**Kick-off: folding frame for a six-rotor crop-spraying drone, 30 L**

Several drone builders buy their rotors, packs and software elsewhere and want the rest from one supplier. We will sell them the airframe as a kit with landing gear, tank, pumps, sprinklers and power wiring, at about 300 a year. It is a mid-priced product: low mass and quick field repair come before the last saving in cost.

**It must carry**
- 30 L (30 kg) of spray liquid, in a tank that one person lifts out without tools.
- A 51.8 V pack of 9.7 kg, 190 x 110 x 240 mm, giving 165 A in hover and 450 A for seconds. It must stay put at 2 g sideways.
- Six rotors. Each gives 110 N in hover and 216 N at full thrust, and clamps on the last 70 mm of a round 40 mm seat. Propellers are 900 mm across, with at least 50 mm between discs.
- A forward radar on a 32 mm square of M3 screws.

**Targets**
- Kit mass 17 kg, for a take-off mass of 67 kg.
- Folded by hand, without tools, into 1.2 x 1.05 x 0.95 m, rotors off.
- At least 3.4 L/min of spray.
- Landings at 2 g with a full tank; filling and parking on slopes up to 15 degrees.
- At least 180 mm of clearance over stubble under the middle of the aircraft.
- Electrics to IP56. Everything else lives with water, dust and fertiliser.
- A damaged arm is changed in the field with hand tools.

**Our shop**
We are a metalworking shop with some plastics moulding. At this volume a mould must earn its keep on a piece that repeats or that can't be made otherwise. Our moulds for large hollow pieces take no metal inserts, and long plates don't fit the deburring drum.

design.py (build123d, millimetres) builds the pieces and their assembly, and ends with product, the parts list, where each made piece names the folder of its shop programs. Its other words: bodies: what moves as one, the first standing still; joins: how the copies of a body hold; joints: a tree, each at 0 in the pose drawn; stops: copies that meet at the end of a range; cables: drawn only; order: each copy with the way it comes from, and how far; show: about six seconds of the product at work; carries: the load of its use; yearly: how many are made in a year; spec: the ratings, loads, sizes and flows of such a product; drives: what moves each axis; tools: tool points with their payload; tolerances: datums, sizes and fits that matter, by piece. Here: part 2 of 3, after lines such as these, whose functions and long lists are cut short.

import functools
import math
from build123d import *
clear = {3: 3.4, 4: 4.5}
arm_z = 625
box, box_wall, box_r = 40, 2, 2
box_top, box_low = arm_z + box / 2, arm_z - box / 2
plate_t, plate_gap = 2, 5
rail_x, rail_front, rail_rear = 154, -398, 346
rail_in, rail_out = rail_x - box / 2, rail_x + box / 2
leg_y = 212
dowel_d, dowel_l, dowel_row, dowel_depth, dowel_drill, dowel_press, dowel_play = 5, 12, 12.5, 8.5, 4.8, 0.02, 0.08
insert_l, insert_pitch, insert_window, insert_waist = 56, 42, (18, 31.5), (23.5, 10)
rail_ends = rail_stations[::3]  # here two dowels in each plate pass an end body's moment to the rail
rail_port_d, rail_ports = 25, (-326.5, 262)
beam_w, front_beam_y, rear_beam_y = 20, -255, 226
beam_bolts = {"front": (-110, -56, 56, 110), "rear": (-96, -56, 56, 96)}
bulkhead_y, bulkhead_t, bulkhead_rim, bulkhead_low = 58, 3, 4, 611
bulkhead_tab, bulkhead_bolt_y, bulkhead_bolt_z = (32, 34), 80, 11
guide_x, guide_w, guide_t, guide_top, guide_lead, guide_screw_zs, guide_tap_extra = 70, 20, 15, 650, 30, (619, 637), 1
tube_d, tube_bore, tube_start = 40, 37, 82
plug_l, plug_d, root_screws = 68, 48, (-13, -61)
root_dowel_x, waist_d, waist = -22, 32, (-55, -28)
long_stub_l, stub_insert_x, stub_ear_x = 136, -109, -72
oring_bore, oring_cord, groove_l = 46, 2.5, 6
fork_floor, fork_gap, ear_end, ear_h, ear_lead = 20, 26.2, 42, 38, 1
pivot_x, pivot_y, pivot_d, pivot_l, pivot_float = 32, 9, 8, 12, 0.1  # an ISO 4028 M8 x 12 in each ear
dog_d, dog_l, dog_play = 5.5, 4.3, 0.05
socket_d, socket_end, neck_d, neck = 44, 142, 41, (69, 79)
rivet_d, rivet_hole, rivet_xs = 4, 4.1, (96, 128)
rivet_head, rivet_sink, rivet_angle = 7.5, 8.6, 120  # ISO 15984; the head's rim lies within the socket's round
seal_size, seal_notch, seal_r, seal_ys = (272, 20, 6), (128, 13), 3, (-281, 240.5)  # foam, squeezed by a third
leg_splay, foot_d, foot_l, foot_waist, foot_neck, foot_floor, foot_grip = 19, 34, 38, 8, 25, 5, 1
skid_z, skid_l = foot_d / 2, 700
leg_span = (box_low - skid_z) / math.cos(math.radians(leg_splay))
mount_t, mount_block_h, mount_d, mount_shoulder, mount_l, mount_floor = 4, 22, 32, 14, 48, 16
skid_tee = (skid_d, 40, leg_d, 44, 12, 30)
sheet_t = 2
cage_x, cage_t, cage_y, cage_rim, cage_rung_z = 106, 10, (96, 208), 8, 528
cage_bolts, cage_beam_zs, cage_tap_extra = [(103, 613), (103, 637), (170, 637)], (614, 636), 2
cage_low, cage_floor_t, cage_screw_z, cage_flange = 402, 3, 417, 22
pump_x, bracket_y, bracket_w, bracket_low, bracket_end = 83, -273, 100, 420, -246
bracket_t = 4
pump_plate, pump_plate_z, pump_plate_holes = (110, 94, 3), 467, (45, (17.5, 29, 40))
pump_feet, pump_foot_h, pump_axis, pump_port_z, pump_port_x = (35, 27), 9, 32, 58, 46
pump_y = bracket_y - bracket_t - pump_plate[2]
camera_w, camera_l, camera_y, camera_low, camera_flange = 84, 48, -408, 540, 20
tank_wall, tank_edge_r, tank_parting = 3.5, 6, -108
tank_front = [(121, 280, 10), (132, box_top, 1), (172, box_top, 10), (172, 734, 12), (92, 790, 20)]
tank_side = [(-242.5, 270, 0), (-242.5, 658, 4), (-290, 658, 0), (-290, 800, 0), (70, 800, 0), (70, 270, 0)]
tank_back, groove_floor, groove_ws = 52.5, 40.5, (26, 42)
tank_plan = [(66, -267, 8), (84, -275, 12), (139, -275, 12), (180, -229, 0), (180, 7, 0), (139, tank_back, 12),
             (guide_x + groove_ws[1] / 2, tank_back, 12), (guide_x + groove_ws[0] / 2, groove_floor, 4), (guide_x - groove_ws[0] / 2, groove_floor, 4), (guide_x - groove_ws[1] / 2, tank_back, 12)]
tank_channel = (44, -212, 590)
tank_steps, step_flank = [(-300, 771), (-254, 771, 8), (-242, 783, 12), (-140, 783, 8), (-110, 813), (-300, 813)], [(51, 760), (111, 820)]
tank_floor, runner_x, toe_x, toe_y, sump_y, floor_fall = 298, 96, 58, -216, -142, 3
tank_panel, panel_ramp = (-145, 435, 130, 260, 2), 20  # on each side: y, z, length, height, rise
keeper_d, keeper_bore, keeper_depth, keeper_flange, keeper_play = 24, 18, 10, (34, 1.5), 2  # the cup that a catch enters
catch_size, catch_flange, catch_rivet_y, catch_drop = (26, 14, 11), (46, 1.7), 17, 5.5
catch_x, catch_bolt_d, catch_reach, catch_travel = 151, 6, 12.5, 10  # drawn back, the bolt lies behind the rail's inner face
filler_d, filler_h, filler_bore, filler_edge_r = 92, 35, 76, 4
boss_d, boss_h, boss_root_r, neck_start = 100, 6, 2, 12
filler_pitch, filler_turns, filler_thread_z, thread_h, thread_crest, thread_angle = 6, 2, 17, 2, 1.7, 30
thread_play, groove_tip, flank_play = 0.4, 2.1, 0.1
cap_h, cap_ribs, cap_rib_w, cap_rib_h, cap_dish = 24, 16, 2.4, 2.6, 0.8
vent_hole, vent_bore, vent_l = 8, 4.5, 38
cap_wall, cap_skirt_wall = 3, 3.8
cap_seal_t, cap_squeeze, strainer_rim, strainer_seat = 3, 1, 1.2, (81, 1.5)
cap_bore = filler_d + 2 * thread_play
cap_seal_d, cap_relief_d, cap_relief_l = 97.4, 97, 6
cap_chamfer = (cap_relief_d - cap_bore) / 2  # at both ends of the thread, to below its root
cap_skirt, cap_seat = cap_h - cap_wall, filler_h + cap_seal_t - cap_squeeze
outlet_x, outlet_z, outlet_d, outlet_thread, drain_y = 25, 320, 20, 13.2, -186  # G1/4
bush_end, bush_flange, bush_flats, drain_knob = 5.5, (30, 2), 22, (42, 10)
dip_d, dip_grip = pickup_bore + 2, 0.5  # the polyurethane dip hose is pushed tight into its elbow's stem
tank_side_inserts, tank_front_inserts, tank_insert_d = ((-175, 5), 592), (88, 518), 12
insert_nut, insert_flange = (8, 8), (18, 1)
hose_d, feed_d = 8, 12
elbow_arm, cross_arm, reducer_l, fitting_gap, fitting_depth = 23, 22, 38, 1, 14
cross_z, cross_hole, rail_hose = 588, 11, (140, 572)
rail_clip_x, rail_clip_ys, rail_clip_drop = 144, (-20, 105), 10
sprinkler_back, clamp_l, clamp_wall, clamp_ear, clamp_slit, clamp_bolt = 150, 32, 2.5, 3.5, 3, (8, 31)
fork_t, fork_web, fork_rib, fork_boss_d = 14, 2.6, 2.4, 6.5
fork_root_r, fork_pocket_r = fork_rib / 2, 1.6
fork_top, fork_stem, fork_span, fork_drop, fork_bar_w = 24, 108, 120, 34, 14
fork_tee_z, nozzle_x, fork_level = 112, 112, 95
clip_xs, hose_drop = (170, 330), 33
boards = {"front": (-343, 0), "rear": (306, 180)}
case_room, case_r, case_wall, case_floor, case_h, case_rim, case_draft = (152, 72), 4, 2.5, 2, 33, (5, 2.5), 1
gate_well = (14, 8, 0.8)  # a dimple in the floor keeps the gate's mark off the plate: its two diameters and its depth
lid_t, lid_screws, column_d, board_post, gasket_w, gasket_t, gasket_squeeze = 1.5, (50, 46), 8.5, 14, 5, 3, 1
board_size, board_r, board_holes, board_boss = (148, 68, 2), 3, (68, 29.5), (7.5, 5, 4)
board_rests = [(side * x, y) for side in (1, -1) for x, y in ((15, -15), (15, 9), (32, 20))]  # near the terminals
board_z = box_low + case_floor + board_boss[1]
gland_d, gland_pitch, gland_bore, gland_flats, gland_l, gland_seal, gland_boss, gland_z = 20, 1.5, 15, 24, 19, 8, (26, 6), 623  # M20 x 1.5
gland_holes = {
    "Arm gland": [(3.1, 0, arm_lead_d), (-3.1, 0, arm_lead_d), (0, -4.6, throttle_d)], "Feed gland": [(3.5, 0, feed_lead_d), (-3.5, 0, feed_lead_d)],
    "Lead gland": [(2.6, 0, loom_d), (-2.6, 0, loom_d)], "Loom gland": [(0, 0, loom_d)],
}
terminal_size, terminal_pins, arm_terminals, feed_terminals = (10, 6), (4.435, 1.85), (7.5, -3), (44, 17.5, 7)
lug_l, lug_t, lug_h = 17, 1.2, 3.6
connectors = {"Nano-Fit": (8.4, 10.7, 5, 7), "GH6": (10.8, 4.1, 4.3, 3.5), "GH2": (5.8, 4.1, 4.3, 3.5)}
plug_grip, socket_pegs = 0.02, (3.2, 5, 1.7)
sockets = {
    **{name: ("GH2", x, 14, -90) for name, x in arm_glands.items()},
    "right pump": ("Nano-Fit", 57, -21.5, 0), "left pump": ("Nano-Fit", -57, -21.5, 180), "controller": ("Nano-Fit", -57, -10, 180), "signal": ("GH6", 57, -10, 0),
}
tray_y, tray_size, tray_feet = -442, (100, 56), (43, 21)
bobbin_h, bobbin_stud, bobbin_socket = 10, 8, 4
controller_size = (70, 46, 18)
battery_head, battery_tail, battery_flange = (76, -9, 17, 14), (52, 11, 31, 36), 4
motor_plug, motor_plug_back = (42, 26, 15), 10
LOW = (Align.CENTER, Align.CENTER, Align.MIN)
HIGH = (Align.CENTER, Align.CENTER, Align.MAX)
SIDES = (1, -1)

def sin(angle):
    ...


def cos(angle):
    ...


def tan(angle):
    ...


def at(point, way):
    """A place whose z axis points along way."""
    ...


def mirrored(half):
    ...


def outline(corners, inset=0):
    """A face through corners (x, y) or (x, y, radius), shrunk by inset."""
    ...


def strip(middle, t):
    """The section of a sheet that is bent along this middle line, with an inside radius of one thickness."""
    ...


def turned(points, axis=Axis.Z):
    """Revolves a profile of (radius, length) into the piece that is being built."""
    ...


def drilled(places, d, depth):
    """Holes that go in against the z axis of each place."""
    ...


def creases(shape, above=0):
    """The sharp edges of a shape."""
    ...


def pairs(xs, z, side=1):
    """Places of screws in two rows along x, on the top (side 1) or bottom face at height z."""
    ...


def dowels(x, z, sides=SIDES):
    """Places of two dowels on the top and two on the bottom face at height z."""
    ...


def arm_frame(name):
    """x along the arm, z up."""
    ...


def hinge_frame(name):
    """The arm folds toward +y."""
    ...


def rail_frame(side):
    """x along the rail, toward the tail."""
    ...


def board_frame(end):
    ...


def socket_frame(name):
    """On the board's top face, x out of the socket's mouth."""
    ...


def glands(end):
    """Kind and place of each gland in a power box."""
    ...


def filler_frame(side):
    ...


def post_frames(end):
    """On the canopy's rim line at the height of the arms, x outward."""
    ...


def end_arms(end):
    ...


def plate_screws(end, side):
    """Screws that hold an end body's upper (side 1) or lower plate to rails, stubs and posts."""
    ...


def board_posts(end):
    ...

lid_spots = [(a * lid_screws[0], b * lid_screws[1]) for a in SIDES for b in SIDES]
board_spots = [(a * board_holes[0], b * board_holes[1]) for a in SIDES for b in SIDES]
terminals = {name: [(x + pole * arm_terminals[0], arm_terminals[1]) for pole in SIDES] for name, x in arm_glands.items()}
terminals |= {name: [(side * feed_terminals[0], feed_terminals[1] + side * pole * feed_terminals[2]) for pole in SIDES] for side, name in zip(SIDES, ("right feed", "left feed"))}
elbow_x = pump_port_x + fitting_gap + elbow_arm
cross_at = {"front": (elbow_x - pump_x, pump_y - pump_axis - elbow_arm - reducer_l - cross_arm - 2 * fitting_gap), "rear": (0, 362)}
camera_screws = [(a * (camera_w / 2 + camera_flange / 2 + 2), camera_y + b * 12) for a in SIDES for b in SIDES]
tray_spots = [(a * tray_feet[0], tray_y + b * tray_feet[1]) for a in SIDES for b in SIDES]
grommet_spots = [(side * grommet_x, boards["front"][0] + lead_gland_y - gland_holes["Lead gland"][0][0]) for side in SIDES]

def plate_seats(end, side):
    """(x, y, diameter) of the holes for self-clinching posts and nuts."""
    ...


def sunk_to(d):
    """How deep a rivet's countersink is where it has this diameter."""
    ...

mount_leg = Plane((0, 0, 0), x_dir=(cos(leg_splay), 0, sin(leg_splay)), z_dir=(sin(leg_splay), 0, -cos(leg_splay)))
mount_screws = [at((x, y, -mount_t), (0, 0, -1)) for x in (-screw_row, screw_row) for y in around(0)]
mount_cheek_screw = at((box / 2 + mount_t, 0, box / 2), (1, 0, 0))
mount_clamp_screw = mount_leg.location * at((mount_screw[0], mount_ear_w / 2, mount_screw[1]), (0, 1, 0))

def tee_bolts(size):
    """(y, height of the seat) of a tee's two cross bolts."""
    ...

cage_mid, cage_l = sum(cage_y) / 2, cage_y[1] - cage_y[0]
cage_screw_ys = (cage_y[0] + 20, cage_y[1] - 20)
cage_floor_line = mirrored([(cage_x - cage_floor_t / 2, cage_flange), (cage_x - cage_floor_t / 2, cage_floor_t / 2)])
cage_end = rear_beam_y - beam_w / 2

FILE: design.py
def make_cage_floor():
    """The battery stands on it, held by its own straps through the slots."""
    with BuildPart() as floor:
        extrude(Plane.XZ * strip(cage_floor_line, cage_floor_t), amount=cage_l / 2, both=True)
        with BuildSketch():
            with GridLocations(28, 0, 5, 1):
                SlotOverall(cage_l - 40, 12, rotation=90)
            with GridLocations(2 * cage_x - 42, 44, 2, 2):
                SlotOverall(28, 12, rotation=90)
        extrude(amount=cage_floor_t, mode=Mode.SUBTRACT)
        drilled([at((s * cage_x, y - cage_mid, cage_screw_z - cage_low), (s, 0, 0)) for s in SIDES for y in cage_screw_ys], clear[4], cage_floor_t)
    return floor.part


bracket_top = box_low - plate_t - pump_plate_z
bracket_line = [(-bracket_t / 2, bracket_low - pump_plate_z), (-bracket_t / 2, bracket_top - bracket_t / 2), (bracket_end - bracket_y, bracket_top - bracket_t / 2)]
pump_plate_screws = [(a * pump_plate_holes[0], b * pump_plate_holes[1][-1]) for a in SIDES for b in SIDES]


def make_pump_bracket():
    """Hangs from the front beam's bolts; its origin is behind the middle of the pump plate. The side windows clear the nuts of the pump's feet."""
    with BuildPart() as bracket:
        extrude(Plane.YZ * strip(bracket_line, bracket_t), amount=bracket_w / 2, both=True)
        with BuildSketch(Plane.XZ):
            for z in (-12, 40):
                with Locations((0, z)):
                    with GridLocations(0, 22, 1, 2):
                        RectangleRounded(48, 19, 2)
                    with GridLocations(70, 0, 2, 1):
                        RectangleRounded(9, 41, 2)
        extrude(amount=bracket_t, mode=Mode.SUBTRACT)
        drilled([at((x, 0, z), (0, 1, 0)) for x, z in pump_plate_screws], clear[4], bracket_t)
        drilled([Pos(x - pump_x, front_beam_y - bracket_y, bracket_top) for x in beam_bolts["front"][2:]], clear[4], bracket_t)
    return bracket.part


pump_foot_spots = [(a * pump_feet[0], b * pump_feet[1]) for a in SIDES for b in SIDES]


def make_pump_plate():
    with BuildPart() as plate:
        with BuildSketch():
            RectangleRounded(*pump_plate[:2], 5)
            with Locations(*[(a * pump_plate_holes[0], b * y) for a in SIDES for b in SIDES for y in pump_plate_holes[1]], *pump_foot_spots):
                Circle(clear[4] / 2, mode=Mode.SUBTRACT)
        extrude(amount=pump_plate[2])
    return plate.part


def make_controller_tray():
    with BuildPart() as tray:
        with BuildSketch():
            RectangleRounded(*tray_size, 6)
            with GridLocations(2 * tray_feet[0], 2 * tray_feet[1], 2, 2):
                Circle(clear[3] / 2, mode=Mode.SUBTRACT)
        extrude(amount=sheet_t)
    return tray.part


# ---------------------------------------------------------------- power boxes

terminal_feet = [(a * terminal_pins[0], b * terminal_pins[0]) for a in (-1, 0, 1) for b in (-1, 0, 1) if a or b]
case_low, case_top = box_low - board_z, box_low - board_z + case_h
lid_z, post_top = case_top + gasket_t - gasket_squeeze, case_low + board_post - 1


def make_distribution_board():
    with BuildPart() as board:
        with BuildSketch():
            RectangleRounded(*board_size[:2], board_r)
            with Locations(*board_spots):
                Circle(1.6, mode=Mode.SUBTRACT)
            with Locations(*sum(terminals.values(), [])):
                Circle(5.3 / 2, mode=Mode.SUBTRACT)
                with Locations(*terminal_feet):
                    Circle(terminal_pins[1] / 2, mode=Mode.SUBTRACT)
            with Locations(*[(x - socket_pegs[0] * cos(facing), y) for kind, x, y, facing in sockets.values() if kind == "Nano-Fit"]):
                with GridLocations(0, socket_pegs[1], 1, 2):
                    Circle(socket_pegs[2] / 2, mode=Mode.SUBTRACT)
        extrude(amount=board_size[2])
    return board.part


def case_corners(grow):
    """The plan of the room in a power box, grown all round."""
    return mirrored([(case_room[0] / 2 + grow, way * (case_room[1] / 2 + grow), case_r + grow) for way in (-1, 1)])


box_ports = [frame * Pos(0, 0, gland_boss[1]) for _, frame in glands("front").values()]


def case_body(grow, depth):
    with BuildPart(mode=Mode.PRIVATE) as body:
        extrude(Plane.XY.offset(case_top) * outline(case_corners(grow)), amount=-depth, taper=case_draft)
        fillet(body.edges().group_by(Axis.Z)[0], 1 + grow / 2)
    return body.part


def power_box(port_d):
    """In its board's frame. Four columns stand over the plate's posts, and stop the lid when its gasket is squeezed by a third."""
    with BuildPart() as case:
        add(case_body(case_wall, case_h))
        extrude(Plane.XY.offset(case_top) * outline(case_corners(case_rim[0])), amount=-case_rim[1])
        with Locations(*box_ports):
            Cone(gland_boss[0] / 2 + gland_boss[1] * tan(case_draft), gland_boss[0] / 2, gland_boss[1], align=HIGH)
        with Locations(*[(x, y, lid_z) for x, y in lid_spots]):
            Cylinder(column_d / 2, lid_z - case_top, align=HIGH)
        with Locations(*[(x, y, case_top) for x, y in lid_spots]):
            Cone(column_d / 2 - case_h * tan(case_draft), column_d / 2, case_h, align=HIGH)
        with BuildSketch(Plane.XY.offset(case_top)):
            with GridLocations(2 * lid_screws[0], 0, 2, 1):
                Rectangle(case_wall, 2 * lid_screws[1])
        extrude(amount=-case_h, taper=case_draft)
        add(case_body(0, case_h - case_floor), mode=Mode.SUBTRACT)
        for z, mode in ((case_low + case_floor, Mode.ADD), (case_low, Mode.SUBTRACT)):
            with Locations((0, 0, z)):
                Cone(gate_well[0] / 2, gate_well[1] / 2, gate_well[2], align=LOW, mode=mode)
        for spots, d in ((board_spots, board_boss[0]), (board_rests, board_boss[0] / 2)):
            with Locations(*spots):
                Cone(d / 2 + board_boss[1] * tan(case_draft), d / 2, board_boss[1], align=HIGH)
        drilled([Pos(x, y) for x, y in board_spots], board_boss[2], board_boss[1])
        with Locations(*[(x, y, post_top) for x, y in lid_spots]):
            Cone(clear[3] / 2, clear[3] / 2 + 0.25, lid_z - post_top, align=LOW, mode=Mode.SUBTRACT)
            Cone(clear[4] / 2 + 0.15, clear[4] / 2, post_top - case_low, align=HIGH, mode=Mode.SUBTRACT)
        drilled(box_ports, port_d, gland_boss[1] + 1)
    return case.part


def make_power_box():
    return power_box(gland_d)


def make_box_lid():
    with BuildPart() as lid:
        with BuildSketch():
            add(outline(case_corners(case_rim[0])))
            with GridLocations(2 * lid_screws[0], 0, 2, 1):
                SlotCenterToCenter(2 * lid_screws[1], column_d + 1, rotation=90)
            with Locations(*lid_spots):
                Circle(clear[3] / 2, mode=Mode.SUBTRACT)
        extrude(amount=lid_t)
    return lid.part


def make_box_gasket():
    with BuildPart() as gasket:
        extrude(outline(case_corners(gasket_w)), amount=gasket_t)
        extrude(outline(case_corners(0)), amount=gasket_t, mode=Mode.SUBTRACT)
    return gasket.part


# ---------------------------------------------------------------- tank

tank_lean = math.degrees(math.atan2(tank_front[1][0] - tank_front[0][0], tank_front[1][1] - tank_front[0][1]))
tank_low = tank_front[0][1]


def tank_flank(side, y, z):
    """On the outside of the tank's side wall, x toward the tail."""
    return Plane((side * (tank_front[0][0] + (z - tank_low) * tan(tank_lean)), y, z), x_dir=(0, 1, 0), z_dir=(side * cos(tank_lean), 0, -sin(tank_lean)))


def under_floor(inset=0):
    """The room between the toes and the runners."""
    front, rear, low = tank_side[0][0] - 30, tank_back + 20, tank_low - 20
    floor = [(front, low), (front, tank_floor), (sump_y, tank_floor, 200), (rear, tank_floor + (rear - sump_y) * tan(floor_fall)), (rear, low)]
    with BuildPart(mode=Mode.PRIVATE) as room:
        extrude(Plane.YZ * outline(floor, -inset), amount=150, both=True)
        extrude(outline(mirrored([(toe_x, front - 10), (toe_x, toe_y, 10), (runner_x, toe_y, 10), (runner_x, rear + 10)]), -inset), amount=400, mode=Mode.INTERSECT)
        fillet([edge for edge in creases(room.part, tank_floor - 1) if front + 5 < (edge @ 0.5).Y < tank_back], 3 + inset)
    return room.part


def over_roof(inset=0):
    """The room over the two steps that lead down to the brow."""
    with BuildPart(mode=Mode.PRIVATE) as room:
        extrude(Plane.YZ * outline(tank_steps, -inset), amount=130, both=True)
        extrude(Plane.XZ * outline(mirrored(step_flank), -inset), amount=290, mode=Mode.INTERSECT)
        split(bisect_by=Plane.XY.offset(800), keep=Keep.BOTTOM)
        fillet([edge for edge in creases(room.part) if (edge @ 0.5).Z < 799 and (edge @ 0.5).Y > -289], tank_edge_r + inset)
    return room.part


def side_panel(side, inset=0):
    """A raised field with ramps all round."""
    y, z, length, high, rise = tank_panel
    with BuildPart(mode=Mode.PRIVATE) as panel:
        for level, grow in ((rise - inset, 0), (-1 - inset, 2 * (rise + 1) / tan(panel_ramp))):
            with BuildSketch(tank_flank(side, y, z).offset(level)):
                RectangleRounded(length + grow, high + grow, 8 + grow / 2)
        loft(ruled=True)
    return panel.part


def filler_turn(tip_r, tip_w):
    """One right-hand turn of the fillers' thread or groove; on +x its middle begins at z = 0."""
    deep = thread_h + 0.5
    section = [(tip_r, tip_w / 2), (tip_r - deep, tip_w / 2 + deep * tan(thread_angle / 2))]
    with BuildPart(mode=Mode.PRIVATE) as turn:
        sweep(Plane.XZ * outline(section + [(r, -z) for r, z in section[::-1]]), Edge.make_helix(filler_pitch, filler_pitch, tip_r), is_frenet=True)
    return turn.part


@functools.cache
def tank_body(inset=0):
    half, back, top = tank_channel
    neck = [(0, -20), (boss_d / 2 - inset, -20), (boss_d / 2 - inset, boss_h), (filler_d / 2 - inset, neck_start), (filler_d / 2 - inset, filler_h - inset, filler_edge_r - inset / 2), (0, filler_h - inset)]
    with BuildPart() as body:
        extrude(Plane.XZ * outline(mirrored(tank_front), inset), amount=300, both=True)
        extrude(Plane.YZ * outline(tank_side, inset), amount=300, both=True, mode=Mode.INTERSECT)
        extrude(outline(mirrored(tank_plan), inset), amount=900, mode=Mode.INTERSECT)
        add([under_floor(inset), over_roof(inset)], mode=Mode.SUBTRACT)
        fillet(creases(body.part), tank_edge_r - inset)
        for side in SIDES:
            revolve(filler_frame(side) * (Plane.XZ * outline(neck)), Axis(filler_frame(side)))
        fillet([edge for edge in creases(body.part) if edge.geom_type != GeomType.CIRCLE and abs((edge @ 0.5).Y - tank_parting) < boss_d], boss_root_r + inset)
        with BuildPart(mode=Mode.SUBTRACT):
            extrude(outline(mirrored([(half, back, 6), (half + 30, back - 48)]), -inset), amount=700)
            extrude(Plane.YZ * outline([(back - 60, 250), (back + 12, 250), (back + 12, top), (back - 60, top + 72)], -inset), amount=100, both=True, mode=Mode.INTERSECT)
        fillet([edge for edge in creases(body.part) if (edge @ 0.5).Z < top or (edge @ 0.5).Z < box_top and (edge @ 0.5).Y < tank_side[0][0] + 1], tank_edge_r - inset)
        add([side_panel(side, inset) for side in SIDES])
        if not inset:
            turn = filler_turn(filler_d / 2 + thread_h, thread_crest)
            for k in range(filler_turns):
                add([filler_frame(side) * Pos(0, 0, filler_thread_z + k * filler_pitch) * turn for side in SIDES])
    return body.part


outlet_places = [at((side * outlet_x, tank_channel[1], outlet_z), (0, -1, 0)) for side in SIDES]
drain_place = at((0, drain_y, tank_floor), (0, 0, -1))
tank_insert_places = [tank_flank(side, y, tank_side_inserts[1]).location for side in SIDES for y in tank_side_inserts[0]]
tank_insert_places += [at((s * tank_front_inserts[0], tank_side[0][0], tank_front_inserts[1]), (0, -1, 0)) for s in SIDES]
keeper_places = [tank_flank(side, tank_parting, box_low - catch_drop + (keeper_bore - catch_bolt_d) / 2 - keeper_play).location for side in SIDES]


def make_tank():
    """Rated 30 L, with its threaded necks moulded on. Its shoulders rest on the rails, and a catch under each rail keeps it down."""
    mouths = [filler_frame(side) * Pos(0, 0, filler_h) for side in SIDES]
    with BuildPart() as tank:
        add(tank_body())
        add(tank_body(tank_wall), mode=Mode.SUBTRACT)
        drilled(mouths, filler_bore, 1.5 * tank_wall)
        drilled(mouths, *strainer_seat)
        drilled(outlet_places + [drain_place], outlet_d, 1.5 * tank_wall)
        drilled([place * Pos(0, 0, 0.1) for place in tank_insert_places], tank_insert_d, 1.5 * tank_wall)
        drilled([place * Pos(0, 0, 0.1) for place in keeper_places], keeper_d, 1.5 * tank_wall)
    return tank.part


# The middle of the cap's groove; the seal lifts its lower flank toward the neck's thread
groove_z = filler_thread_z - cap_seat + (groove_tip - thread_crest) / 2 + thread_play * tan(thread_angle / 2) - flank_play


def plain_cap():
    """The underside of its top lies at z = 0; the thread's relief holds the seal."""
    outside = cap_bore / 2 + cap_skirt_wall
    top = [(vent_hole / 2, 0), (vent_hole / 2, cap_wall - cap_dish), (outside - 10, cap_wall - cap_dish), (outside - 9, cap_wall), (outside - 0.2, cap_wall, 2), (outside + 0.2, -cap_skirt)]
    bore = [(cap_relief_d / 2, -cap_skirt), (cap_bore / 2, cap_chamfer - cap_skirt), (cap_bore / 2, -cap_relief_l - cap_chamfer), (cap_relief_d / 2, -cap_relief_l), (cap_relief_d / 2, 0)]
    with BuildPart() as cap:
        with BuildSketch(Plane.XY.offset(-cap_skirt)):
            with PolarLocations(outside - 1.8, cap_ribs):
                RectangleRounded(cap_rib_h + 1.8, cap_rib_w, 1, align=(Align.MIN, Align.CENTER))
        extrude(amount=cap_skirt, taper=1)
        turned(top + bore)
    return cap.part


def make_filler_cap():
    turn = filler_turn(cap_bore / 2 + thread_h, groove_tip)
    with BuildPart() as cap:
        add(plain_cap())
        for k in range(-1, filler_turns + 1):
            add(Pos(0, 0, groove_z + k * filler_pitch) * turn, mode=Mode.SUBTRACT)
    return cap.part


def make_cap_seal():
    """Closed-cell foam, soft enough for a hand to squeeze it by a third; it bears on the neck itself, outside the strainer."""
    with BuildPart() as seal:
        with BuildSketch():
            Circle(cap_seal_d / 2)
            Circle(filler_bore / 2, mode=Mode.SUBTRACT)
        extrude(amount=cap_seal_t)
    return seal.part


# ---------------------------------------------------------------- sprinklers

clamp_ears = (fork_t / 2, fork_t / 2 + 2 * clamp_ear + clamp_slit)
clamp_holes = [at((side * clamp_bolt[0], clamp_ears[1], -clamp_bolt[1]), (0, 1, 0)) for side in SIDES]
clamp_low = clamp_bolt[1] + 5.5


def clamp_section(bridge=0):
    """The profile comes closed, with a bridge across the ears' tips."""
    with BuildSketch() as section:
        Circle(tube_d / 2 + clamp_wall)
        with Locations((sum(clamp_ears) / 2, 0)):
            Rectangle(2 * clamp_ear + clamp_slit, clamp_low + bridge, align=(Align.CENTER, Align.MAX))
            Rectangle(clamp_slit, clamp_low, align=(Align.CENTER, Align.MAX), mode=Mode.SUBTRACT)
        Circle(tube_d / 2 + 0.02, mode=Mode.SUBTRACT)
    return section.face()


def make_sprinkler_clamp():
    """A slit ring round the arm; the bolts that close it also carry the fork"""
    with BuildPart() as clamp:
        extrude(Plane.YZ * clamp_section(), amount=clamp_l / 2, both=True)
        drilled(clamp_holes, clear[3], clamp_ears[1] - clamp_ears[0])
    return clamp.part


fork_knee = fork_top + fork_stem
fork_end_z = fork_knee + fork_drop
fork_holes = [(side * clamp_bolt[0], -clamp_bolt[1]) for side in SIDES] + [(0, -fork_tee_z)] + [(side * nozzle_x, -fork_end_z) for side in SIDES]


def make_sprinkler_fork():
    """A ribbed Y, drawn below the arm's axis: y up, parted at z = 0."""
    half, level = fork_bar_w / 2, fork_level
    corners = mirrored([(clamp_l / 2, -fork_top, 3), (clamp_l / 2, -fork_top - 14, 4), (half, -fork_top - 24, 8), (half, half - fork_knee, 12), (level + 2, half - fork_end_z, 12),
                        (fork_span + 2, half - fork_end_z, 5), (fork_span + 2, -half - fork_end_z, 5), (level, -half - fork_end_z, 12), (0, -half - fork_knee - 2, 20)])
    depth = (fork_t - fork_web) / 2
    root = fork_boss_d / 2 + depth * tan(1)
    with BuildPart() as boss:
        turned([(0, 0), (root + fork_pocket_r, 0), (root + fork_pocket_r, fork_web / 2), (root, fork_web / 2, fork_root_r), (fork_boss_d / 2, fork_t / 2), (0, fork_t / 2)])
    with BuildPart() as fork:
        extrude(outline(corners), amount=fork_t / 2, taper=1)
        with BuildSketch(Plane.XY.offset(fork_t / 2)):
            add(outline([(x, y, max(r, fork_rib + fork_pocket_r)) for x, y, r in corners], fork_rib))
        extrude(amount=-depth, taper=1, mode=Mode.SUBTRACT)
        fillet(fork.faces().filter_by(Plane.XY).sort_by(Axis.Z)[1].edges(), fork_root_r)
        with Locations(*fork_holes):
            add(boss.part)
        mirror(about=Plane.XY)
        drilled([Pos(x, y, fork_t / 2) for x, y in fork_holes], clear[3], fork_t)
    return fork.part


# ---------------------------------------------------------------- bought parts

def hexagon(across_flats, start, end):
    with BuildSketch(Plane.XY.offset(start)) as face:
        RegularPolygon(across_flats / 2, 6, major_radius=False)
    extrude(face.sketch, amount=end - start)


def rod(d, start, end, mode=Mode.ADD):
    """A cylinder from one point to another."""
    way = Vector(end) - Vector(start)
    with Locations(at(start, way)):
        Cylinder(d / 2, way.length, align=LOW, mode=mode)


def make_screw(d, length):
    """ISO 7380 button head."""
    head, high, key = {3: (5.7, 1.65, 2), 4: (7.6, 2.2, 2.5), 5: (9.5, 2.75, 3)}[d]
    with BuildPart() as screw:
        turned([(0, -length), (d / 2, -length), (d / 2, 0), (head / 2, 0), (head / 2, 0.15 * high), (0.38 * head, 0.65 * high), (0.22 * head, high), (0, high)])
        with BuildSketch(Plane.XY.offset(high)):
            RegularPolygon(key / 2, 6, major_radius=False)
        extrude(amount=-0.6 * high, mode=Mode.SUBTRACT)
    return screw.part


def make_cap_screw(length):
    """ISO 4762 M4."""
    with BuildPart() as screw:
        turned([(0, -length), (2, -length), (2, 0), (3.5, 0), (3.5, 3.6), (3.1, 4), (0, 4)])
        with BuildSketch(Plane.XY.offset(4)):
            RegularPolygon(1.5, 6, major_radius=False)
        extrude(amount=-2.2, mode=Mode.SUBTRACT)
    return screw.part


def make_nut(d):
    """ISO 10511, with a nylon insert."""
    flats, thread, high = {3: (5.5, 2.4, 4), 4: (7, 3.2, 5)}[d]
    with BuildPart() as nut:
        hexagon(flats, 0, thread)
        Cylinder(0.46 * flats, high, align=LOW)
        drilled([Pos(0, 0, high)], d, high)
    return nut.part


def ring(bore, *steps):
    """A turned part with a bore; steps are (diameter, from, to), in rising order."""
    with BuildPart() as part:
        turned([(bore / 2, steps[0][1]), *[(d / 2, z) for d, start, end in steps for z in (start, end)], (bore / 2, steps[-1][2])])
    return part.part


def make_dowel():
    with BuildPart() as pin:
        Cylinder(dowel_d / 2, dowel_l, align=HIGH)
        chamfer(pin.edges().filter_by(GeomType.CIRCLE), 0.3)
    return pin.part


def make_pivot_screw():
    """Its shoulder is at z = 0, and a leaf turns on its dog; the locked sleeve covers it."""
    with BuildPart() as screw:
        rod(dog_d - dog_play, (0, 0, -dog_l), (0, 0, 0))
        chamfer(screw.edges().sort_by(Axis.Z)[0], 0.4)
        rod(pivot_d, (0, 0, 0), (0, 0, pivot_l - dog_l))
        with BuildSketch(Plane.XY.offset(pivot_l - dog_l)):
            RegularPolygon(2, 6, major_radius=False)
        extrude(amount=-3, mode=Mode.SUBTRACT)
    return screw.part


def make_o_ring():
    with BuildPart() as seal:
        Torus((oring_bore + oring_cord) / 2, oring_cord / 2)
    return seal.part


def make_rivet(sunk):
    """A blind rivet as set; z = 0 is the socket's outside."""
    tail = (tube_bore - socket_d) / 2 - 0.22
    head = [(rivet_d / 2, -sunk_to(rivet_d)), (rivet_head / 2, -sunk_to(rivet_head)), (0, -sunk_to(rivet_head))] if sunk else [(rivet_d / 2, 0), (rivet_d, 0), (rivet_d, 0.5), (2, 1.3), (0, 1.3)]
    with BuildPart() as rivet:
        turned([(0, tail - 3), (2.3, tail - 3), (2.8, tail), (rivet_d / 2, tail), *head])
    return rivet.part


def grommet(hole, bore):
    return ring(bore, (1.2 * hole, -box_wall - 2, -box_wall), (hole, -box_wall, 0), (hole + 5, 0, 2))


def hose_length(d, length):
    return ring(d * 2 / 3, (d, 0, length))


def make_drain_plug():
    """Its knob stays above the runners, on which the tank is set down."""
    with BuildPart() as plug:
        turned([(0, -8), (outlet_thread / 2, -8), (outlet_thread / 2, 0), (drain_knob[0] / 2, 0), (drain_knob[0] / 2, drain_knob[1], 2), (0, drain_knob[1])])
        with PolarLocations(drain_knob[0] / 2 + 2, 12):
            Cylinder(3, drain_knob[1], align=LOW, mode=Mode.SUBTRACT)
    return plug.part


def make_cage_spacer():
    with BuildPart() as spacer:
        hexagon(8, 0, spacer_l)
        drilled([Pos(0, 0, spacer_l)], 4, spacer_l)
    return spacer.part


def make_rubber_mount():
    with BuildPart() as mount:
        turned([(0, -bobbin_stud), (1.5, -bobbin_stud), (1.5, 0), (5, 0), (5, bobbin_h), (1.5, bobbin_h), (1.5, bobbin_h - bobbin_socket), (0, bobbin_h - bobbin_socket)])
    return mount.part


def make_socket(kind):
    """Its mouth is at x = 0; the corners of one side are cut, as the key."""
    width, length, high, _ = connectors[kind]
    with BuildPart() as socket:
        Box(length, width, high, align=(Align.MAX, Align.CENTER, Align.MIN))
        extrude(Plane.YZ * plug_nose(kind), amount=-length / 2, mode=Mode.SUBTRACT)
    return socket.part


def plug_nose(kind, grip=0):
    width, _, high, _ = connectors[kind]
    half, key = width / 2 - 1, high / 5
    return outline([(-half, 1), (half - key, 1), (half, 1 + key), (half, high - 1 - key), (half - key, high - 1), (-half, high - 1)], -grip)


def make_plug(kind):
    """Its latch lies over the socket; the barb under it is left out"""
    width, length, high, out = connectors[kind]
    with BuildPart() as plug:
        Box(out, width, high, align=(Align.MIN, Align.CENTER, Align.MIN))
        fillet(plug.edges().filter_by(Axis.X), 1)
        extrude(Plane.YZ * plug_nose(kind, plug_grip), amount=0.3 - length / 2)
        with Locations((0, 0, high)):
            Box(out, 3, 0.8, align=LOW)
    return plug.part


def make_motor_plug():
    """Its mouth is at x = 0."""
    length, width, high = motor_plug
    with BuildPart() as plug:
        with BuildSketch(Plane.YZ):
            SlotOverall(width, high, rotation=90)
        extrude(amount=-length)
        drilled([at((0, 0, side * 6), (1, 0, 0)) for side in SIDES], 7, 12)
    return plug.part


def make_terminal():
    with BuildPart() as terminal:
        Box(terminal_size[0], terminal_size[0], terminal_size[1], align=LOW)
        with Locations(*terminal_feet):
            Box(1.1, 1.1, board_size[2] + 0.5, align=HIGH)
        drilled([Pos(0, 0, terminal_size[1])], 5, terminal_size[1])
    return terminal.part


def make_lug(lead_d):
    """Its barrel points along x."""
    barrel = lead_d + 0.5
    with BuildPart() as lug:
        with BuildSketch():
            Circle(terminal_size[0] / 2)
            Rectangle(lug_l / 2, lead_d, align=(Align.MIN, Align.CENTER))
            Circle(5.3 / 2, mode=Mode.SUBTRACT)
        extrude(amount=lug_t)
        rod(barrel, (7, 0, lug_h), (lug_l, 0, lug_h))
        rod(barrel - 2.4, (8.5, 0, lug_h), (lug_l, 0, lug_h), Mode.SUBTRACT)
    return lug.part


def make_gland(kind):
    """Its thread points to -z. Lugs and plugs pass its body before the slit seal is laid round their leads."""
    with BuildPart() as gland:
        turned([(0, -gland_boss[1]), (gland_d / 2, -gland_boss[1]), (gland_d / 2, gland_l, 2), (0, gland_l)])
        hexagon(gland_flats, 0, 4)
        hexagon(gland_flats, 7, gland_l - 4)
        drilled([Pos(0, 0, gland_l - gland_seal)], gland_bore, gland_l)
        for x, y, d in gland_holes[kind]:
            drilled([Pos(x, y, gland_l)], d, gland_seal)
    return gland.part


def make_blanking_plug():
    with BuildPart() as plug:
        rod(gland_d, (0, 0, -gland_boss[1]), (0, 0, 0))
        hexagon(gland_flats, 0, 4)
        drilled([Pos()], gland_bore, gland_boss[1])
    return plug.part


def make_battery_socket():
    """Faces up from the rear deck at z = 0, behind the pack's path; its potted tail hangs behind the beam."""
    (width, front, rear, high), (tail_w, tail_front, tail_rear, deep), ear = battery_head, battery_tail, beam_bolts["rear"][2]
    poles = [(side * 16, (front + rear) / 2) for side in SIDES]
    with BuildPart() as socket:
        with BuildSketch():
            RectangleRounded(2 * ear + 12, -2 * front, 4)
        extrude(amount=battery_flange)
        extrude(outline(mirrored([(width / 2, front, 8), (width / 2, rear, 2)])), amount=high)
        extrude(outline(mirrored([(tail_w / 2, tail_front, 1), (tail_w / 2, tail_rear, 1)])), amount=-deep)
        drilled([Pos(x, y, high) for x, y in poles], 18, high - 1)
        with Locations(*poles):
            Cylinder(6, high - 2, align=LOW)
        drilled([Pos(side * ear, 0, battery_flange) for side in SIDES], clear[4], battery_flange)
    return socket.part


def make_tank_catch():
    """z = 0 lies on the rail, and x points away from the tank; the bolt's spring is inside."""
    length = catch_size[0]
    with BuildPart() as catch:
        Box(length, *catch_flange, align=HIGH)
        fillet(catch.edges().filter_by(Axis.Z), 4)
        Box(*catch_size, align=HIGH)
        rod(catch_bolt_d + 0.1, (-length, 0, -catch_drop), (length, 0, -catch_drop), Mode.SUBTRACT)
        rod(catch_bolt_d + 2.4, (-catch_travel, 0, -catch_drop), (2, 0, -catch_drop), Mode.SUBTRACT)
        drilled([Pos(0, side * catch_rivet_y) for side in SIDES], rivet_hole, catch_flange[1])
    return catch.part


def make_catch_bolt():
    """The tank's tapering side presses it back, until it springs into its keeper."""
    end = catch_size[0] / 2
    with BuildPart() as bolt:
        rod(catch_bolt_d, (-end - catch_reach, 0, 0), (end, 0, 0))
        fillet(bolt.edges().sort_by(Axis.X)[0], 1)
        rod(catch_bolt_d + 2, (-catch_travel, 0, 0), (2 - catch_travel, 0, 0))
        with Locations((end, 0, 0)):
            Box(5, 36, 7, align=(Align.MIN, Align.CENTER, Align.CENTER))
    return bolt.part


def make_flight_controller():
    with BuildPart() as case:
        Box(*controller_size, align=LOW)
        chamfer(case.edges().filter_by(Axis.Z), 4)
        chamfer(case.faces().sort_by(Axis.Z)[-1].edges(), 1.5)
    return case.part


pump_can, pump_head, pump_switch = (54, -35, 22), (50, 22, 76), (44, 76, 98)

def make_pump():
    """Motor can, feet, head with its screwed lid, ports and pressure switch; y runs along the shaft, z = 0 lies on the plate."""
    lid = pump_axis + 28
    with BuildPart() as pump:
        rod(pump_can[0], (0, pump_can[1], pump_axis), (0, pump_can[2], pump_axis))
        chamfer(pump.faces().sort_by(Axis.Y)[0].edges(), 2)
        with BuildSketch():
            with Locations((pump_feet[0], 0), (-pump_feet[0], 0)):
                SlotCenterToCenter(2 * pump_feet[1], 13, rotation=90)
            with Locations((0, pump_feet[1]), (0, -pump_feet[1])):
                Rectangle(2 * pump_feet[0], 10)
        extrude(amount=pump_foot_h)
        for (width, start, end), top, radius in ((pump_head, lid, 7), (pump_switch, lid - 8, 3)):
            with BuildSketch(Plane.XY.offset(pump_foot_h - 2)):
                with Locations((0, (start + end) / 2)):
                    RectangleRounded(width, end - start, radius)
            extrude(amount=top - pump_foot_h + 2)
        with BuildSketch(Plane.XY.offset(lid)):
            with Locations((0, 36)):
                SlotOverall(32, 14)
            for side in SIDES:
                with Locations((side * 8, 52)):
                    SlotOverall(32, 9, rotation=90 - side * 12)
            with Locations((11, 62)):
                Circle(6.5)
        extrude(amount=3)
        with BuildSketch(Plane.XY.offset(lid)):  # the lid's raised rim
            with Locations((0, (pump_head[1] + pump_head[2]) / 2)):
                RectangleRounded(pump_head[0] - 1, pump_head[2] - pump_head[1] - 1, 6.5)
                RectangleRounded(pump_head[0] - 5, pump_head[2] - pump_head[1] - 5, 4.5, mode=Mode.SUBTRACT)
        extrude(amount=1.5)
        with BuildSketch(Plane.XZ.offset(-pump_can[2])):  # ribs where the can meets the head
            with Locations((0, pump_axis)):
                with PolarLocations(pump_can[0] / 2, 4, 60, 80):
                    Rectangle(2, 2.5)
        extrude(amount=7)
        with Locations(*[(side * 20, y, lid) for side in SIDES for y in (27, 50)], (0, 71, lid)):
            Cylinder(2.8, 2, align=LOW)
        rod(6, (0, pump_switch[2], pump_axis), (0, pump_switch[2] + 4, pump_axis))
        rod(16, (-pump_port_x, pump_port_z, pump_axis), (pump_port_x, pump_port_z, pump_axis))
        for side in SIDES:
            rod(feed_d, (side * (pump_port_x - fitting_depth), pump_port_z, pump_axis), (side * pump_port_x, pump_port_z, pump_axis), Mode.SUBTRACT)
        rod(9, (-pump_port_x, pump_port_z, pump_axis), (pump_port_x, pump_port_z, pump_axis), Mode.SUBTRACT)
        for d, start, end in ((6.04, pump_can[1], 46), (29, -25.2, 12.2), (24, 25, 41)):  # the rotor's bearings, air gap and crank room
            rod(d, (0, start, pump_axis), (0, end, pump_axis), Mode.SUBTRACT)
        drilled([Pos(x, y, pump_foot_h) for x, y in pump_foot_spots], clear[4], pump_foot_h)
    return pump.part


def make_pump_rotor():
    """Shaft, magnets and the eccentric that works the diaphragm."""
    with BuildPart() as rotor:
        rod(6, (0, pump_can[1] + 0.5, 0), (0, 45, 0))
        rod(28, (0, -25, 0), (0, 12, 0))
        rod(19, (0, 29, 1.5), (0, 37, 1.5))
    return rotor.part


def ports(*mouths, bore=False):
    """The bodies, or with bore the passages, of a push-in fitting's ports: (hose diameter, where the passage begins, the mouth)."""
    for hose, start, mouth in mouths:
        mouth, way = Vector(mouth), (Vector(mouth) - Vector(start)).normalized()
        if bore:
            rod(hose, mouth - way * fitting_depth, mouth, Mode.SUBTRACT)
            rod(hose - 3, start, mouth, Mode.SUBTRACT)
        else:
            rod(hose + 7, start, mouth - way * 3)
            rod(hose + 5, mouth - way * 3, mouth)


def make_elbow():
    """Its mouths look along x and z."""
    mouths = (feed_d, (5, 0, 0), (elbow_arm, 0, 0)), (feed_d, (0, 0, 5), (0, 0, elbow_arm))
    with BuildPart() as elbow:
        Box(feed_d + 8, feed_d + 8, feed_d + 8)
        fillet(elbow.edges(), 6)
        ports(*mouths)
        Box(feed_d - 1, feed_d - 2, feed_d - 1, mode=Mode.SUBTRACT)
        ports(*mouths, bore=True)
    return elbow.part


def make_reducer():
    mouths = (feed_d, (0, 0, reducer_l / 2 + 4), (0, 0, 0)), (hose_d, (0, 0, reducer_l / 2 + 4), (0, 0, reducer_l))
    with BuildPart() as reducer:
        ports(*mouths)
        ports(*mouths, bore=True)
    return reducer.part


cross_boss = box_low - plate_t - cross_z


def make_cross():
    mouths = [(hose_d, (6 * cos(a), 6 * sin(a), 0), (cross_arm * cos(a), cross_arm * sin(a), 0)) for a in (0, 90, 180, 270)]
    with BuildPart() as cross:
        Box(16, 16, 16)
        fillet(cross.edges(), 3)
        ports(*mouths)
        with Locations((-cross_hole, cross_hole, 0)):
            Cylinder(5.5, cross_boss, align=LOW)
        Box(13, 13, 6, mode=Mode.SUBTRACT)
        ports(*mouths, bore=True)
        drilled([Pos(-cross_hole, cross_hole, cross_boss)], clear[3], cross_boss)
    return cross.part


y_in, y_out, y_pitch, y_t = 28, -16, 8, 16


def make_y_fitting():
    """Its mounting hole is the origin; the inlet looks along y."""
    mouths = [(hose_d, (0, 9, 0), (0, y_in, 0)), *[(hose_d, (side * y_pitch, 6, 0), (side * y_pitch, y_out, 0)) for side in SIDES]]
    with BuildPart() as fitting:
        with Locations((0, 4, 0)):
            Box(4 * y_pitch, 18, y_t)
        chamfer(fitting.edges().filter_by(Axis.Y), 4)
        ports(*mouths)
        with Locations((0, 7.5, 0)):
            Box(2 * y_pitch + 6, 5, 6, mode=Mode.SUBTRACT)
        ports(*mouths, bore=True)
        drilled([Pos(0, 0, y_t / 2)], clear[3], y_t)
    return fitting.part


nozzle_inlet, nozzle_low, nozzle_cheek = (-26, -22), -50, 3


def make_nozzle_body():
    """Straddles the fork's end; push-in inlet toward the stem, anti-drip valve outward."""
    inlet = (hose_d, (0, nozzle_inlet[1], 0), (*nozzle_inlet, 0))
    with BuildPart() as body:
        with Locations((0, -4, 0)):
            Box(18, 20, fork_t + 2 * nozzle_cheek)
        rod(17, (0, -12, 0), (0, nozzle_low, 0))
        ports(inlet)
        rod(13, (0, -35, 0), (13, -35, 0))
        rod(22, (13, -35, 0), (26, -35, 0))
        with Locations((0, -fork_bar_w / 2, 0)):
            Box(20, 20, fork_t, align=(Align.CENTER, Align.MIN, Align.CENTER), mode=Mode.SUBTRACT)
        rod(7, (0, nozzle_inlet[1] + 4, 0), (0, nozzle_low, 0), Mode.SUBTRACT)
        ports(inlet, bore=True)
        drilled([Pos(0, 0, fork_t)], clear[3], 2 * fork_t)
    return body.part


def make_nozzle_cap():
    """Holds the flat-fan tip; z points down."""
    with BuildPart() as cap:
        turned([(8.5, -5), (12, -5), (12, 6), (7, 10), (5, 15), (0.5, 15), (0.5, 12), (3.5, 8), (3.5, 0), (8.5, 0)])
    return cap.part


def make_hose_clip():
    with BuildPart() as clip:
        with BuildSketch(Plane.YZ):
            Circle(tube_d / 2 + 2)
            with Locations((0, -hose_drop)):
                Circle(hose_d / 2 + 2)
                Rectangle(4, hose_drop / 2, align=(Align.CENTER, Align.MIN))
                Circle(hose_d / 2 + 0.2, mode=Mode.SUBTRACT)
            Circle(tube_d / 2, mode=Mode.SUBTRACT)
            Rectangle(0.7 * tube_d, tube_d, align=(Align.CENTER, Align.MIN), mode=Mode.SUBTRACT)
        extrude(amount=5, both=True)
    return clip.part


def make_rail_clip():
    """z = 0 lies on the rail; the hose runs along y."""
    with BuildPart() as clip:
        with BuildSketch(Plane.XZ):
            Rectangle(16, 1.5, align=(Align.CENTER, Align.MAX))
            Rectangle(4, rail_clip_drop / 2, align=(Align.CENTER, Align.MAX))
            with Locations((0, -rail_clip_drop)):
                Circle(hose_d / 2 + 1.6)
                Circle(hose_d / 2 + 0.2, mode=Mode.SUBTRACT)
                Rectangle(hose_d, 0.7 * hose_d, align=(Align.MIN, Align.CENTER), mode=Mode.SUBTRACT)
        extrude(amount=10, both=True)
    return clip.part


tank_elbow = (16, 20)


def make_tank_bush():
    """As welded; z = 0 is the wall's outside. Spun in by its hexagon, since the tank's mould takes no inserts"""
    with BuildPart() as bush:
        hexagon(bush_flats, 0, bush_end)
        rod(bush_flange[0], (0, 0, 0), (0, 0, bush_flange[1]))
        rod(outlet_d, (0, 0, -tank_wall), (0, 0, 0))
        drilled([Pos(0, 0, bush_end)], outlet_thread, bush_end + tank_wall)
    return bush.part


def make_tank_elbow():
    """G1/4 swivel elbow; the thread points to -z, the mouth along y."""
    mouth = (feed_d, (0, 0, tank_elbow[0]), (0, tank_elbow[1], tank_elbow[0]))
    with BuildPart() as elbow:
        rod(outlet_thread, (0, 0, -8), (0, 0, 0))
        hexagon(17, 0, 5)
        rod(feed_d + 8, (0, 0, 5), (0, 0, tank_elbow[0] + 10))
        fillet(elbow.faces().sort_by(Axis.Z)[-1].edges(), 4)
        ports(mouth)
        rod(dip_d - dip_grip, (0, 0, -8), (0, 0, tank_elbow[0] + 5), Mode.SUBTRACT)
        ports(mouth, bore=True)
    return elbow.part


def make_strainer():
    with BuildPart() as basket:
        rim, top = strainer_seat[0] / 2 - 0.4, filler_bore / 2 - 0.4
        turned([(0, -46), (top - 6, -46), (top, -4), (top, 0), (rim, 0), (rim, strainer_rim), (top - 1, strainer_rim), (top - 1, -4), (top - 7, -45), (0, -45)])
        with BuildSketch(Plane.XY.offset(-46)):
            with PolarLocations(20, 6):
                Circle(8)
        extrude(amount=1, mode=Mode.SUBTRACT)  # the mesh over these windows is left out
    return basket.part


def make_cap_vent():
    """An elbow and tube, whose barb catches under the cap's top. Two pass the pumps' 10 L/min at 5 mbar; their duckbills keep the liquid in."""
    stem, under, rise = vent_hole / 2 + 0.3, cap_dish - cap_wall, 5
    with BuildPart() as vent:
        turned([(0, under - 3), (stem - 0.7, under - 3), (stem + 0.4, under), (stem, under), (stem, 0), (6.5, 0), (6.5, 1.2), (4.5, 1.2), (4.5, 2 * rise, 1), (0, 2 * rise)])
        rod(vent_bore + 2, (0, 0, rise), (vent_l, 0, rise))
        rod(vent_bore + 0.5, (0, 0, under - 3), (0, 0, rise + 3), Mode.SUBTRACT)
        rod(vent_bore, (0, 0, rise), (vent_l, 0, rise), Mode.SUBTRACT)
    return vent.part


def make_insert_boss():
    """As welded: a blind plug round a brass nut, spun in like the bushes, which leaves the wall closed"""
    with BuildPart() as boss:
        hexagon(insert_flange[0], 0, insert_flange[1])
        rod(tank_insert_d, (0, 0, -insert_nut[1] - 1), (0, 0, 0))
        drilled([Pos(0, 0, insert_flange[1])], *insert_nut)
    return boss.part


def make_catch_keeper():
    """As welded: a blind cup, whose sloping flange leads the bolt in."""
    with BuildPart() as cup:
        turned([(0, -keeper_depth), (0, -keeper_depth - 3), (keeper_d / 2, -keeper_depth - 3, 2), (keeper_d / 2, 0), (keeper_flange[0] / 2, 0), (keeper_flange[0] / 2, 0.3),
                (keeper_d / 2, keeper_flange[1]), (keeper_bore / 2, keeper_flange[1]), (keeper_bore / 2, -keeper_depth)])
    return cup.part


def make_sealed_insert():
    return ring(5, (insert_nut[0], insert_flange[1] - insert_nut[1], insert_flange[1]))


# ---------------------------------------------------------------- where each copy goes, and in which order

X, Y, Z = Vector(1, 0, 0), Vector(0, 1, 0), Vector(0, 0, 1)
spacer_l = rail_in - cage_x - cage_t
places, bodies, joins, order = {}, {"frame": []}, [], []


def up(place):
    """The way a place's z axis points."""
    return Plane(place).z_dir


def point(frame, *xyz):
    return (frame * Pos(*xyz)).position


def listed(vector):
    return [round(v, 3) for v in vector]


def place_copies(piece, spots, body):
    names = []
    for spot in spots:
        places.setdefault(piece, []).append(spot)
        names.append(f"{piece}-{len(places[piece])}")
    if body != "frame":
        bodies.setdefault(body, []).extend(names)
    return names


def put(piece, spots, way=None, travel=30, body="frame", steps=order, **how):
    """Places copies of a piece and lists their step; without a way, each comes along its own z axis."""
    names = place_copies(piece, spots, body)
    ways = [listed(way or up(spot)) for spot in spots]
    for each in [w for k, w in enumerate(ways) if w not in ways[:k]]:
        steps.append({"put": [name for name, w in zip(names, ways) if w == each], "from": each, "travel": travel, **how})
    return names


def screw(d, length, spots, **how):
    """Those that end in a tapped hole carry a nylon locking patch, which isn't drawn"""
    return put(f"Screw M{d}x{length}", spots, travel=length + 3, **how)


def bolt(d, length, spots, grip, **how):
    """Screws with a locknut behind the grip."""
    screw(d, length, spots, **how)
    put(f"Nut M{d}", [spot * Pos(0, 0, -grip) * Rot(180, 0, 0) for spot in spots], travel=length - grip + 2, **how)


def put_group(name, steps, way, travel):
    order.extend([{"group": name, "steps": steps}, {"put": [f"@{name}"], "from": listed(way), "travel": travel}])


def put_group_along(name, steps, moves, into=order):
    """A group that leaves its place by several straight moves."""
    into.extend([{"group": name, "steps": steps}, {"put": [f"@{name}"], "path": [listed(move) for move in moves]}])


def join(kind, first, second):
    joins.extend([a, b, kind] for a in first for b in second)


LEVEL = Pos(0, 0, arm_z)
ENDS = ("front", "rear")

# Rails and bulkhead
put("Bulkhead", [LEVEL * Pos(0, bulkhead_y, 0)], Z)
put("Tank guide", [Pos(side * guide_x, bulkhead_y - guide_t / 2, 0) for side in SIDES], -Y)
screw(4, 12, [at((side * guide_x, bulkhead_y + bulkhead_t, z), Y) for side in SIDES for z in guide_screw_zs])
rails, mounts = {}, {}
for side, name in zip(SIDES, ("Right rail", "Left rail")):
    rail = rails[side] = put(name, [rail_frame(side)], Y, bulkhead_y - rail_front + 10)
    for way in SIDES:  # a mandrel with a depth stop holds each inner insert by its window until the leg mount's screws are in
        put("Tube insert", [rail_frame(side) * Pos(way * leg_y, 0, 0)], Y * way, 220)
        frame = Pos(side * rail_x, way * leg_y, box_low) * Rot(0, 0, 90 - side * 90)
        mounts[side, way] = frame, put("Leg mount", [frame], X * side, 70)
        screw(4, 12, [frame * p for p in mount_screws + [mount_cheek_screw]])
    for y in rail_ends:
        insert = put("Tube insert", [rail_frame(side) * Pos(y, 0, 0)], Y * math.copysign(1, y), insert_l + 5)
        join("press", put("Dowel", [rail_frame(side) * p for p in dowels(y, box / 2 + plate_t)], travel=dowel_l + 2), insert)
    spots = [at((side * rail_out, bulkhead_bolt_y, arm_z + s * bulkhead_bolt_z), X * side) for s in SIDES]
    put("Crush sleeve", spots, travel=box + 2)
    bolt(4, 50, spots, box + bulkhead_t)
    join("snap", put("Rail grommet", [at((side * rail_in, y, arm_z), X * -side) for y in rail_ports], travel=10), rail)
    if side > 0:  # the clips stick by their foam tape
        join("glue", put("Rail clip", [Pos(rail_clip_x, y, box_low) for y in rail_clip_ys], -Z, 10), rail)

# Lower plates, beams, posts and hinge roots
roots = {}
for end, beam_y in zip(ENDS, (front_beam_y, rear_beam_y)):
    steps = []
    plate = put(f"{end.title()} lower plate", [Pos(0, 0, box_low - plate_t)], Z, steps=steps)
    join("press", put("Board post", [Pos(p.X, p.Y, box_low - plate_t) for p in board_posts(end)], -Z, 20, steps=steps), plate)
    join("press", put("Clinch nut", [Pos(x, y, box_low) for x, y, _ in plate_seats(end, -1)[4:]], Z, 5, steps=steps), plate)
    if end == "front":
        join("snap", put("Lead grommet", [Pos(x, y, box_low) for x, y in grommet_spots], Z, 10, steps=steps), plate)
    put_group(f"{end} floor", steps, -Z, 40)
    put(f"{end.title()} beam", [LEVEL * Pos(0, beam_y, 0)], Z, 50)
    put("Canopy post", post_frames(end), Z, 50)
    for name in end_arms(end):
        steps, long = [], name.startswith("front")
        frame = arm_frame(name)
        along = Plane(frame).x_dir
        put("Long stub" if long else "Short stub", [frame], Z, steps=steps)
        roots[name] = put("Hinge root", [hinge_frame(name)], along, plug_l + 5, steps=steps)[0]
        put("O-ring", [frame * at((groove_l / 2, 0, 0), X)], along, ear_end + 5, steps=steps)
        if long:
            insert = put("Tube insert", [frame * Pos(stub_insert_x, 0, 0)], -along, insert_l + 10, steps=steps)
            # No plate reaches the root here, so its dowels stand proud by a plate's thickness, no higher than the screws' heads
            join("press", put("Dowel", [frame * p for p in dowels(root_dowel_x, box / 2 + plate_t)], travel=dowel_l + 2, steps=steps), [roots[name]])
            screw(4, 10, [frame * p for side in SIDES for p in pairs(root_screws, box / 2, side)], steps=steps)
            screw(4, 10, [frame * at((stub_insert_x, side * box / 2, 0), Y * side) for side in SIDES], steps=steps)
        pins = put("Dowel", [frame * p for p in dowels(stub_insert_x if long else root_dowel_x, box / 2 + plate_t)], travel=dowel_l + 2, steps=steps)
        join("press", pins, insert if long else [roots[name]])
        put_group(f"{name} root", steps, Z, 60)
    screw(4, 10, plate_screws(end, -1))

# Battery cage
for side in SIDES:
    put("Cage spacer", [at((side * rail_in, y, z), X * -side) for y, z in cage_bolts])
    spots = [at((side * rail_out, y, z), X * side) for y, z in cage_bolts]
    put("Crush sleeve", spots, travel=box + 2)
    screw(4, 50, spots)
    put("Cage side", [Plane.YZ.offset(cage_x if side > 0 else -cage_x - cage_t).location], X * -side)
    screw(4, 16, [at((side * cage_x, y, z), X * -side) for y, z in cage_bolts])
    spots = [at((side * (cage_x + cage_t / 2), cage_end + beam_w, z), Y) for z in cage_beam_zs]
    put("Beam sleeve", spots, travel=beam_w)
    screw(4, 30, spots)
put("Cage floor", [Pos(0, cage_mid, cage_low)], -Z)
bolt(4, 20, [at((side * (cage_x - cage_floor_t), y, cage_screw_z), X * -side) for side in SIDES for y in cage_screw_ys], cage_floor_t + cage_t)

# Power boxes; the made-up leads are threaded in through the glands, and bolted or latched on from above
plugs, lugs = {}, {}
for end in ENDS:
    steps, board_steps, frame = [], [], board_frame(end)
    case = put("Power box", [frame], steps=steps)
    join("press", put("Board insert", [frame * Pos(x, y) for x, y in board_spots], steps=steps), case)
    join("glue", put("Box gasket", [frame * Pos(0, 0, case_top)], travel=10, steps=steps), case)
    for kind, place in glands(end).values():
        put(kind, [frame * place * Pos(0, 0, gland_boss[1])], travel=10, steps=steps)
    board = put("Distribution board", [frame], steps=board_steps)
    fitted = {name: put(f"{sockets[name][0]} socket", [frame * socket_frame(name)], Z, 15, steps=board_steps) for name in sockets}
    posts = put("Terminal", [frame * Pos(x, y, board_size[2]) for x, y in sum(terminals.values(), [])], travel=10, steps=board_steps)
    join("solder", sum(fitted.values(), posts), board)
    put_group_along(f"{end} board", board_steps, [Z * 50], steps)
    screw(3, 5, [frame * Pos(x, y, board_size[2]) for x, y in board_spots], steps=steps)
    put_group(f"{end} power", steps, Z, 50)
    for name, (kind, *_) in sockets.items():
        if end == "front" or kind != "Nano-Fit":  # the boards are alike; the rear one's fused outlets are spare
            plugs[end, name] = frame * socket_frame(name), fitted[name]
    for name, spots in terminals.items():
        kind, place = glands(end)[name]
        aims = [point(place, across, 0, 0) - Vector(spot) for spot, (across, *_) in zip(spots, gland_holes[kind])]
        lugs[end, name] = [frame * Pos(*spot, board_size[2] + terminal_size[1]) * Rot(0, 0, math.degrees(math.atan2(aim.Y, aim.X))) for spot, aim in zip(spots, aims)]

# Upper plates, battery socket, pump brackets, controller
deck_z, decks = box_top + plate_t, {}
for end in ENDS:
    steps = []
    decks[end] = put(f"{end.title()} upper plate", [Pos(0, 0, box_top)], Z, steps=steps if end == "front" else order)
    if end == "front":
        put("Rubber mount", [Pos(x, y, deck_z) for x, y in tray_spots], Z, 10, steps=steps)
        put("Nut M3", [at((x, y, box_top), -Z) for x, y in tray_spots], travel=10, steps=steps)
        put_group("front deck", steps, Z, 20)
    screw(4, 10, plate_screws(end, 1))
put("Pump bracket", [Pos(side * pump_x, bracket_y, pump_plate_z) for side in SIDES], -Z)
bolt(4, 55, [Pos(x, front_beam_y, deck_z) for x in beam_bolts["front"]], box + 2 * plate_t + bracket_t)
put("Battery socket", [Pos(0, rear_beam_y, deck_z)], travel=50)
bolt(4, 55, [Pos(x, rear_beam_y, deck_z + battery_flange) for x in beam_bolts["rear"][1:3]], box + 2 * plate_t + battery_flange)
bolt(4, 50, [Pos(x, rear_beam_y, deck_z) for x in beam_bolts["rear"][::3]], box + 2 * plate_t)
for end, seal_y in zip(ENDS, seal_ys):
    join("glue", put("Canopy seal", [Pos(0, seal_y, deck_z) * Rot(0, 0, boards[end][1])], Z, 20), decks[end])
tray_z = deck_z + bobbin_h
tray = put("Controller tray", [Pos(0, tray_y, tray_z)], Z, 10)
screw(3, 5, [Pos(x, y, tray_z + sheet_t) for x, y in tray_spots])
join("glue", put("Flight controller", [Pos(0, tray_y, tray_z + sheet_t)], Z, 10), tray)  # on double-sided foam tape

# Pumps and their fittings
shaft_y, port_z = pump_y - pump_axis, pump_plate_z + pump_port_z
pumps, stub_l = {}, 2 * fitting_depth + fitting_gap


def plug_on(fitting, mouth, way, piece, next_piece, next_place, steps):
    """Pushes a short length of hose into a fitting's mouth, and the next fitting onto it."""
    stub = put(piece, [at(mouth - way * fitting_depth, way)], way, fitting_depth + 3, steps=steps)
    following = put(next_piece, [next_place], way, fitting_depth + 3, steps=steps)
    join("press", stub, fitting + following)  # a collet grips the hose and an O-ring seals it, inside each port
    return following


def elbow_place(corner, first, second):
    return Location(Plane(corner, x_dir=first, z_dir=second))


riser_l = cross_z - port_z - 2 * elbow_arm + 2 * fitting_depth
feed_mouths, delivery, reducer_mouths = {}, {}, {}
for side, name in zip(SIDES, ("right", "left")):
    steps, frame = [], Location(Plane((side * pump_x, pump_y, pump_plate_z), x_dir=X, z_dir=-Y))
    put("Pump plate", [frame * Pos(0, 0, -pump_plate[2])], steps=steps)
    case = place_copies("Pump", [frame], "frame")
    rotor = place_copies("Pump rotor", [frame * Pos(0, 0, pump_axis)], f"{name} pump rotor")
    nuts = place_copies("Port nut", [frame * at((s * pump_port_x, pump_port_z, pump_axis), X * s) for s in SIDES], "frame")
    steps.append({"put": case + rotor + nuts, "from": listed(-Y), "travel": 20})
    bolt(4, 18, [frame * Pos(x, y, pump_foot_h) for x, y in pump_foot_spots], pump_foot_h + pump_plate[2], steps=steps)
    pumps[name] = case + rotor
    middle = Vector(side * pump_x, shaft_y, port_z)
    plug_on(case, middle - X * pump_port_x, -X, "Hose stub", "Elbow", elbow_place(middle - X * elbow_x, X, -Z), steps)
    feed_mouths[side] = middle - X * elbow_x - Z * elbow_arm
    outlet = plug_on(case, middle + X * pump_port_x, X, "Hose stub", "Elbow", elbow_place(middle + X * elbow_x, -X, Z), steps)
    corner = Vector(middle.X + elbow_x, shaft_y, rail_hose[1] if side > 0 else cross_z)
    way = Vector(-sin(12), cos(12), 0) if side > 0 else -Y
    upper = plug_on(outlet, middle + X * elbow_x + Z * elbow_arm, Z, "Hose stub" if side > 0 else "Hose riser", "Elbow", elbow_place(corner, -Z, way), steps)
    reducer = plug_on(upper, corner + way * elbow_arm, way, "Hose stub", "Reducer", at(corner + way * (elbow_arm + fitting_gap), way), steps)
    delivery[side] = corner + way * (elbow_arm + fitting_gap + reducer_l)
    reducer_mouths[side] = delivery[side] - way * 2
    if side < 0:
        plug_on(reducer, delivery[side], way, "Hose link", "Cross", Pos(*cross_at["front"], cross_z), steps)
    put_group_along(f"{name} pump", steps, (-Y * 8, -Z * 220))
    bolt(4, 14, [frame * Pos(x, y, 0) for x, y in pump_plate_screws], pump_plate[2] + bracket_t)
put("Cross", [Pos(*cross_at["rear"], cross_z)], -Z)
screw(3, 20, [at((x - cross_hole, y + cross_hole, cross_z), -Z) for x, y in cross_at.values()])
put("Camera bracket", [Pos(0, camera_y, camera_low)], -Z, 70)
screw(3, 8, [at((x, y, box_low - plate_t - sheet_t), -Z) for x, y in camera_screws])


# Landing gear
def close_tee(piece, size, middle, branch, normal):
    """Two shells round the tubes, and a bolt through each tube."""
    frames = [Location(Plane(middle, x_dir=branch.cross(normal * side), z_dir=normal * side)) for side in SIDES]
    put(piece, frames, travel=20)
    for y, seat in tee_bolts(size):
        bolt(4, 5 * math.ceil((2 * seat + 5) / 5), [frames[0] * Pos(0, y, seat)], 2 * seat)


leg_frames = {}
for corner, (frame, mount) in mounts.items():
    leg_frames[corner] = frame * mount_leg.location
    join("clamp", mount, put("Leg", [leg_frames[corner]], travel=mount_l))
    screw(4, 14, [frame * mount_clamp_screw])
for side in SIDES:
    down, normal = up(leg_frames[side, 1]), Plane(leg_frames[side, 1]).x_dir
    middle = Vector(side * rail_x, 0, box_low) + down * leg_span
    skid = put("Skid", [Location(Plane(middle, x_dir=normal, z_dir=Y))], normal)
    for way in SIDES:
        close_tee("Skid tee half", skid_tee, middle + Y * way * leg_y, -down, normal)
    join("press", put("Foot", [at(middle + Y * way * skid_l / 2, Y * way) for way in SIDES], travel=foot_l), skid)
crossbars = {}
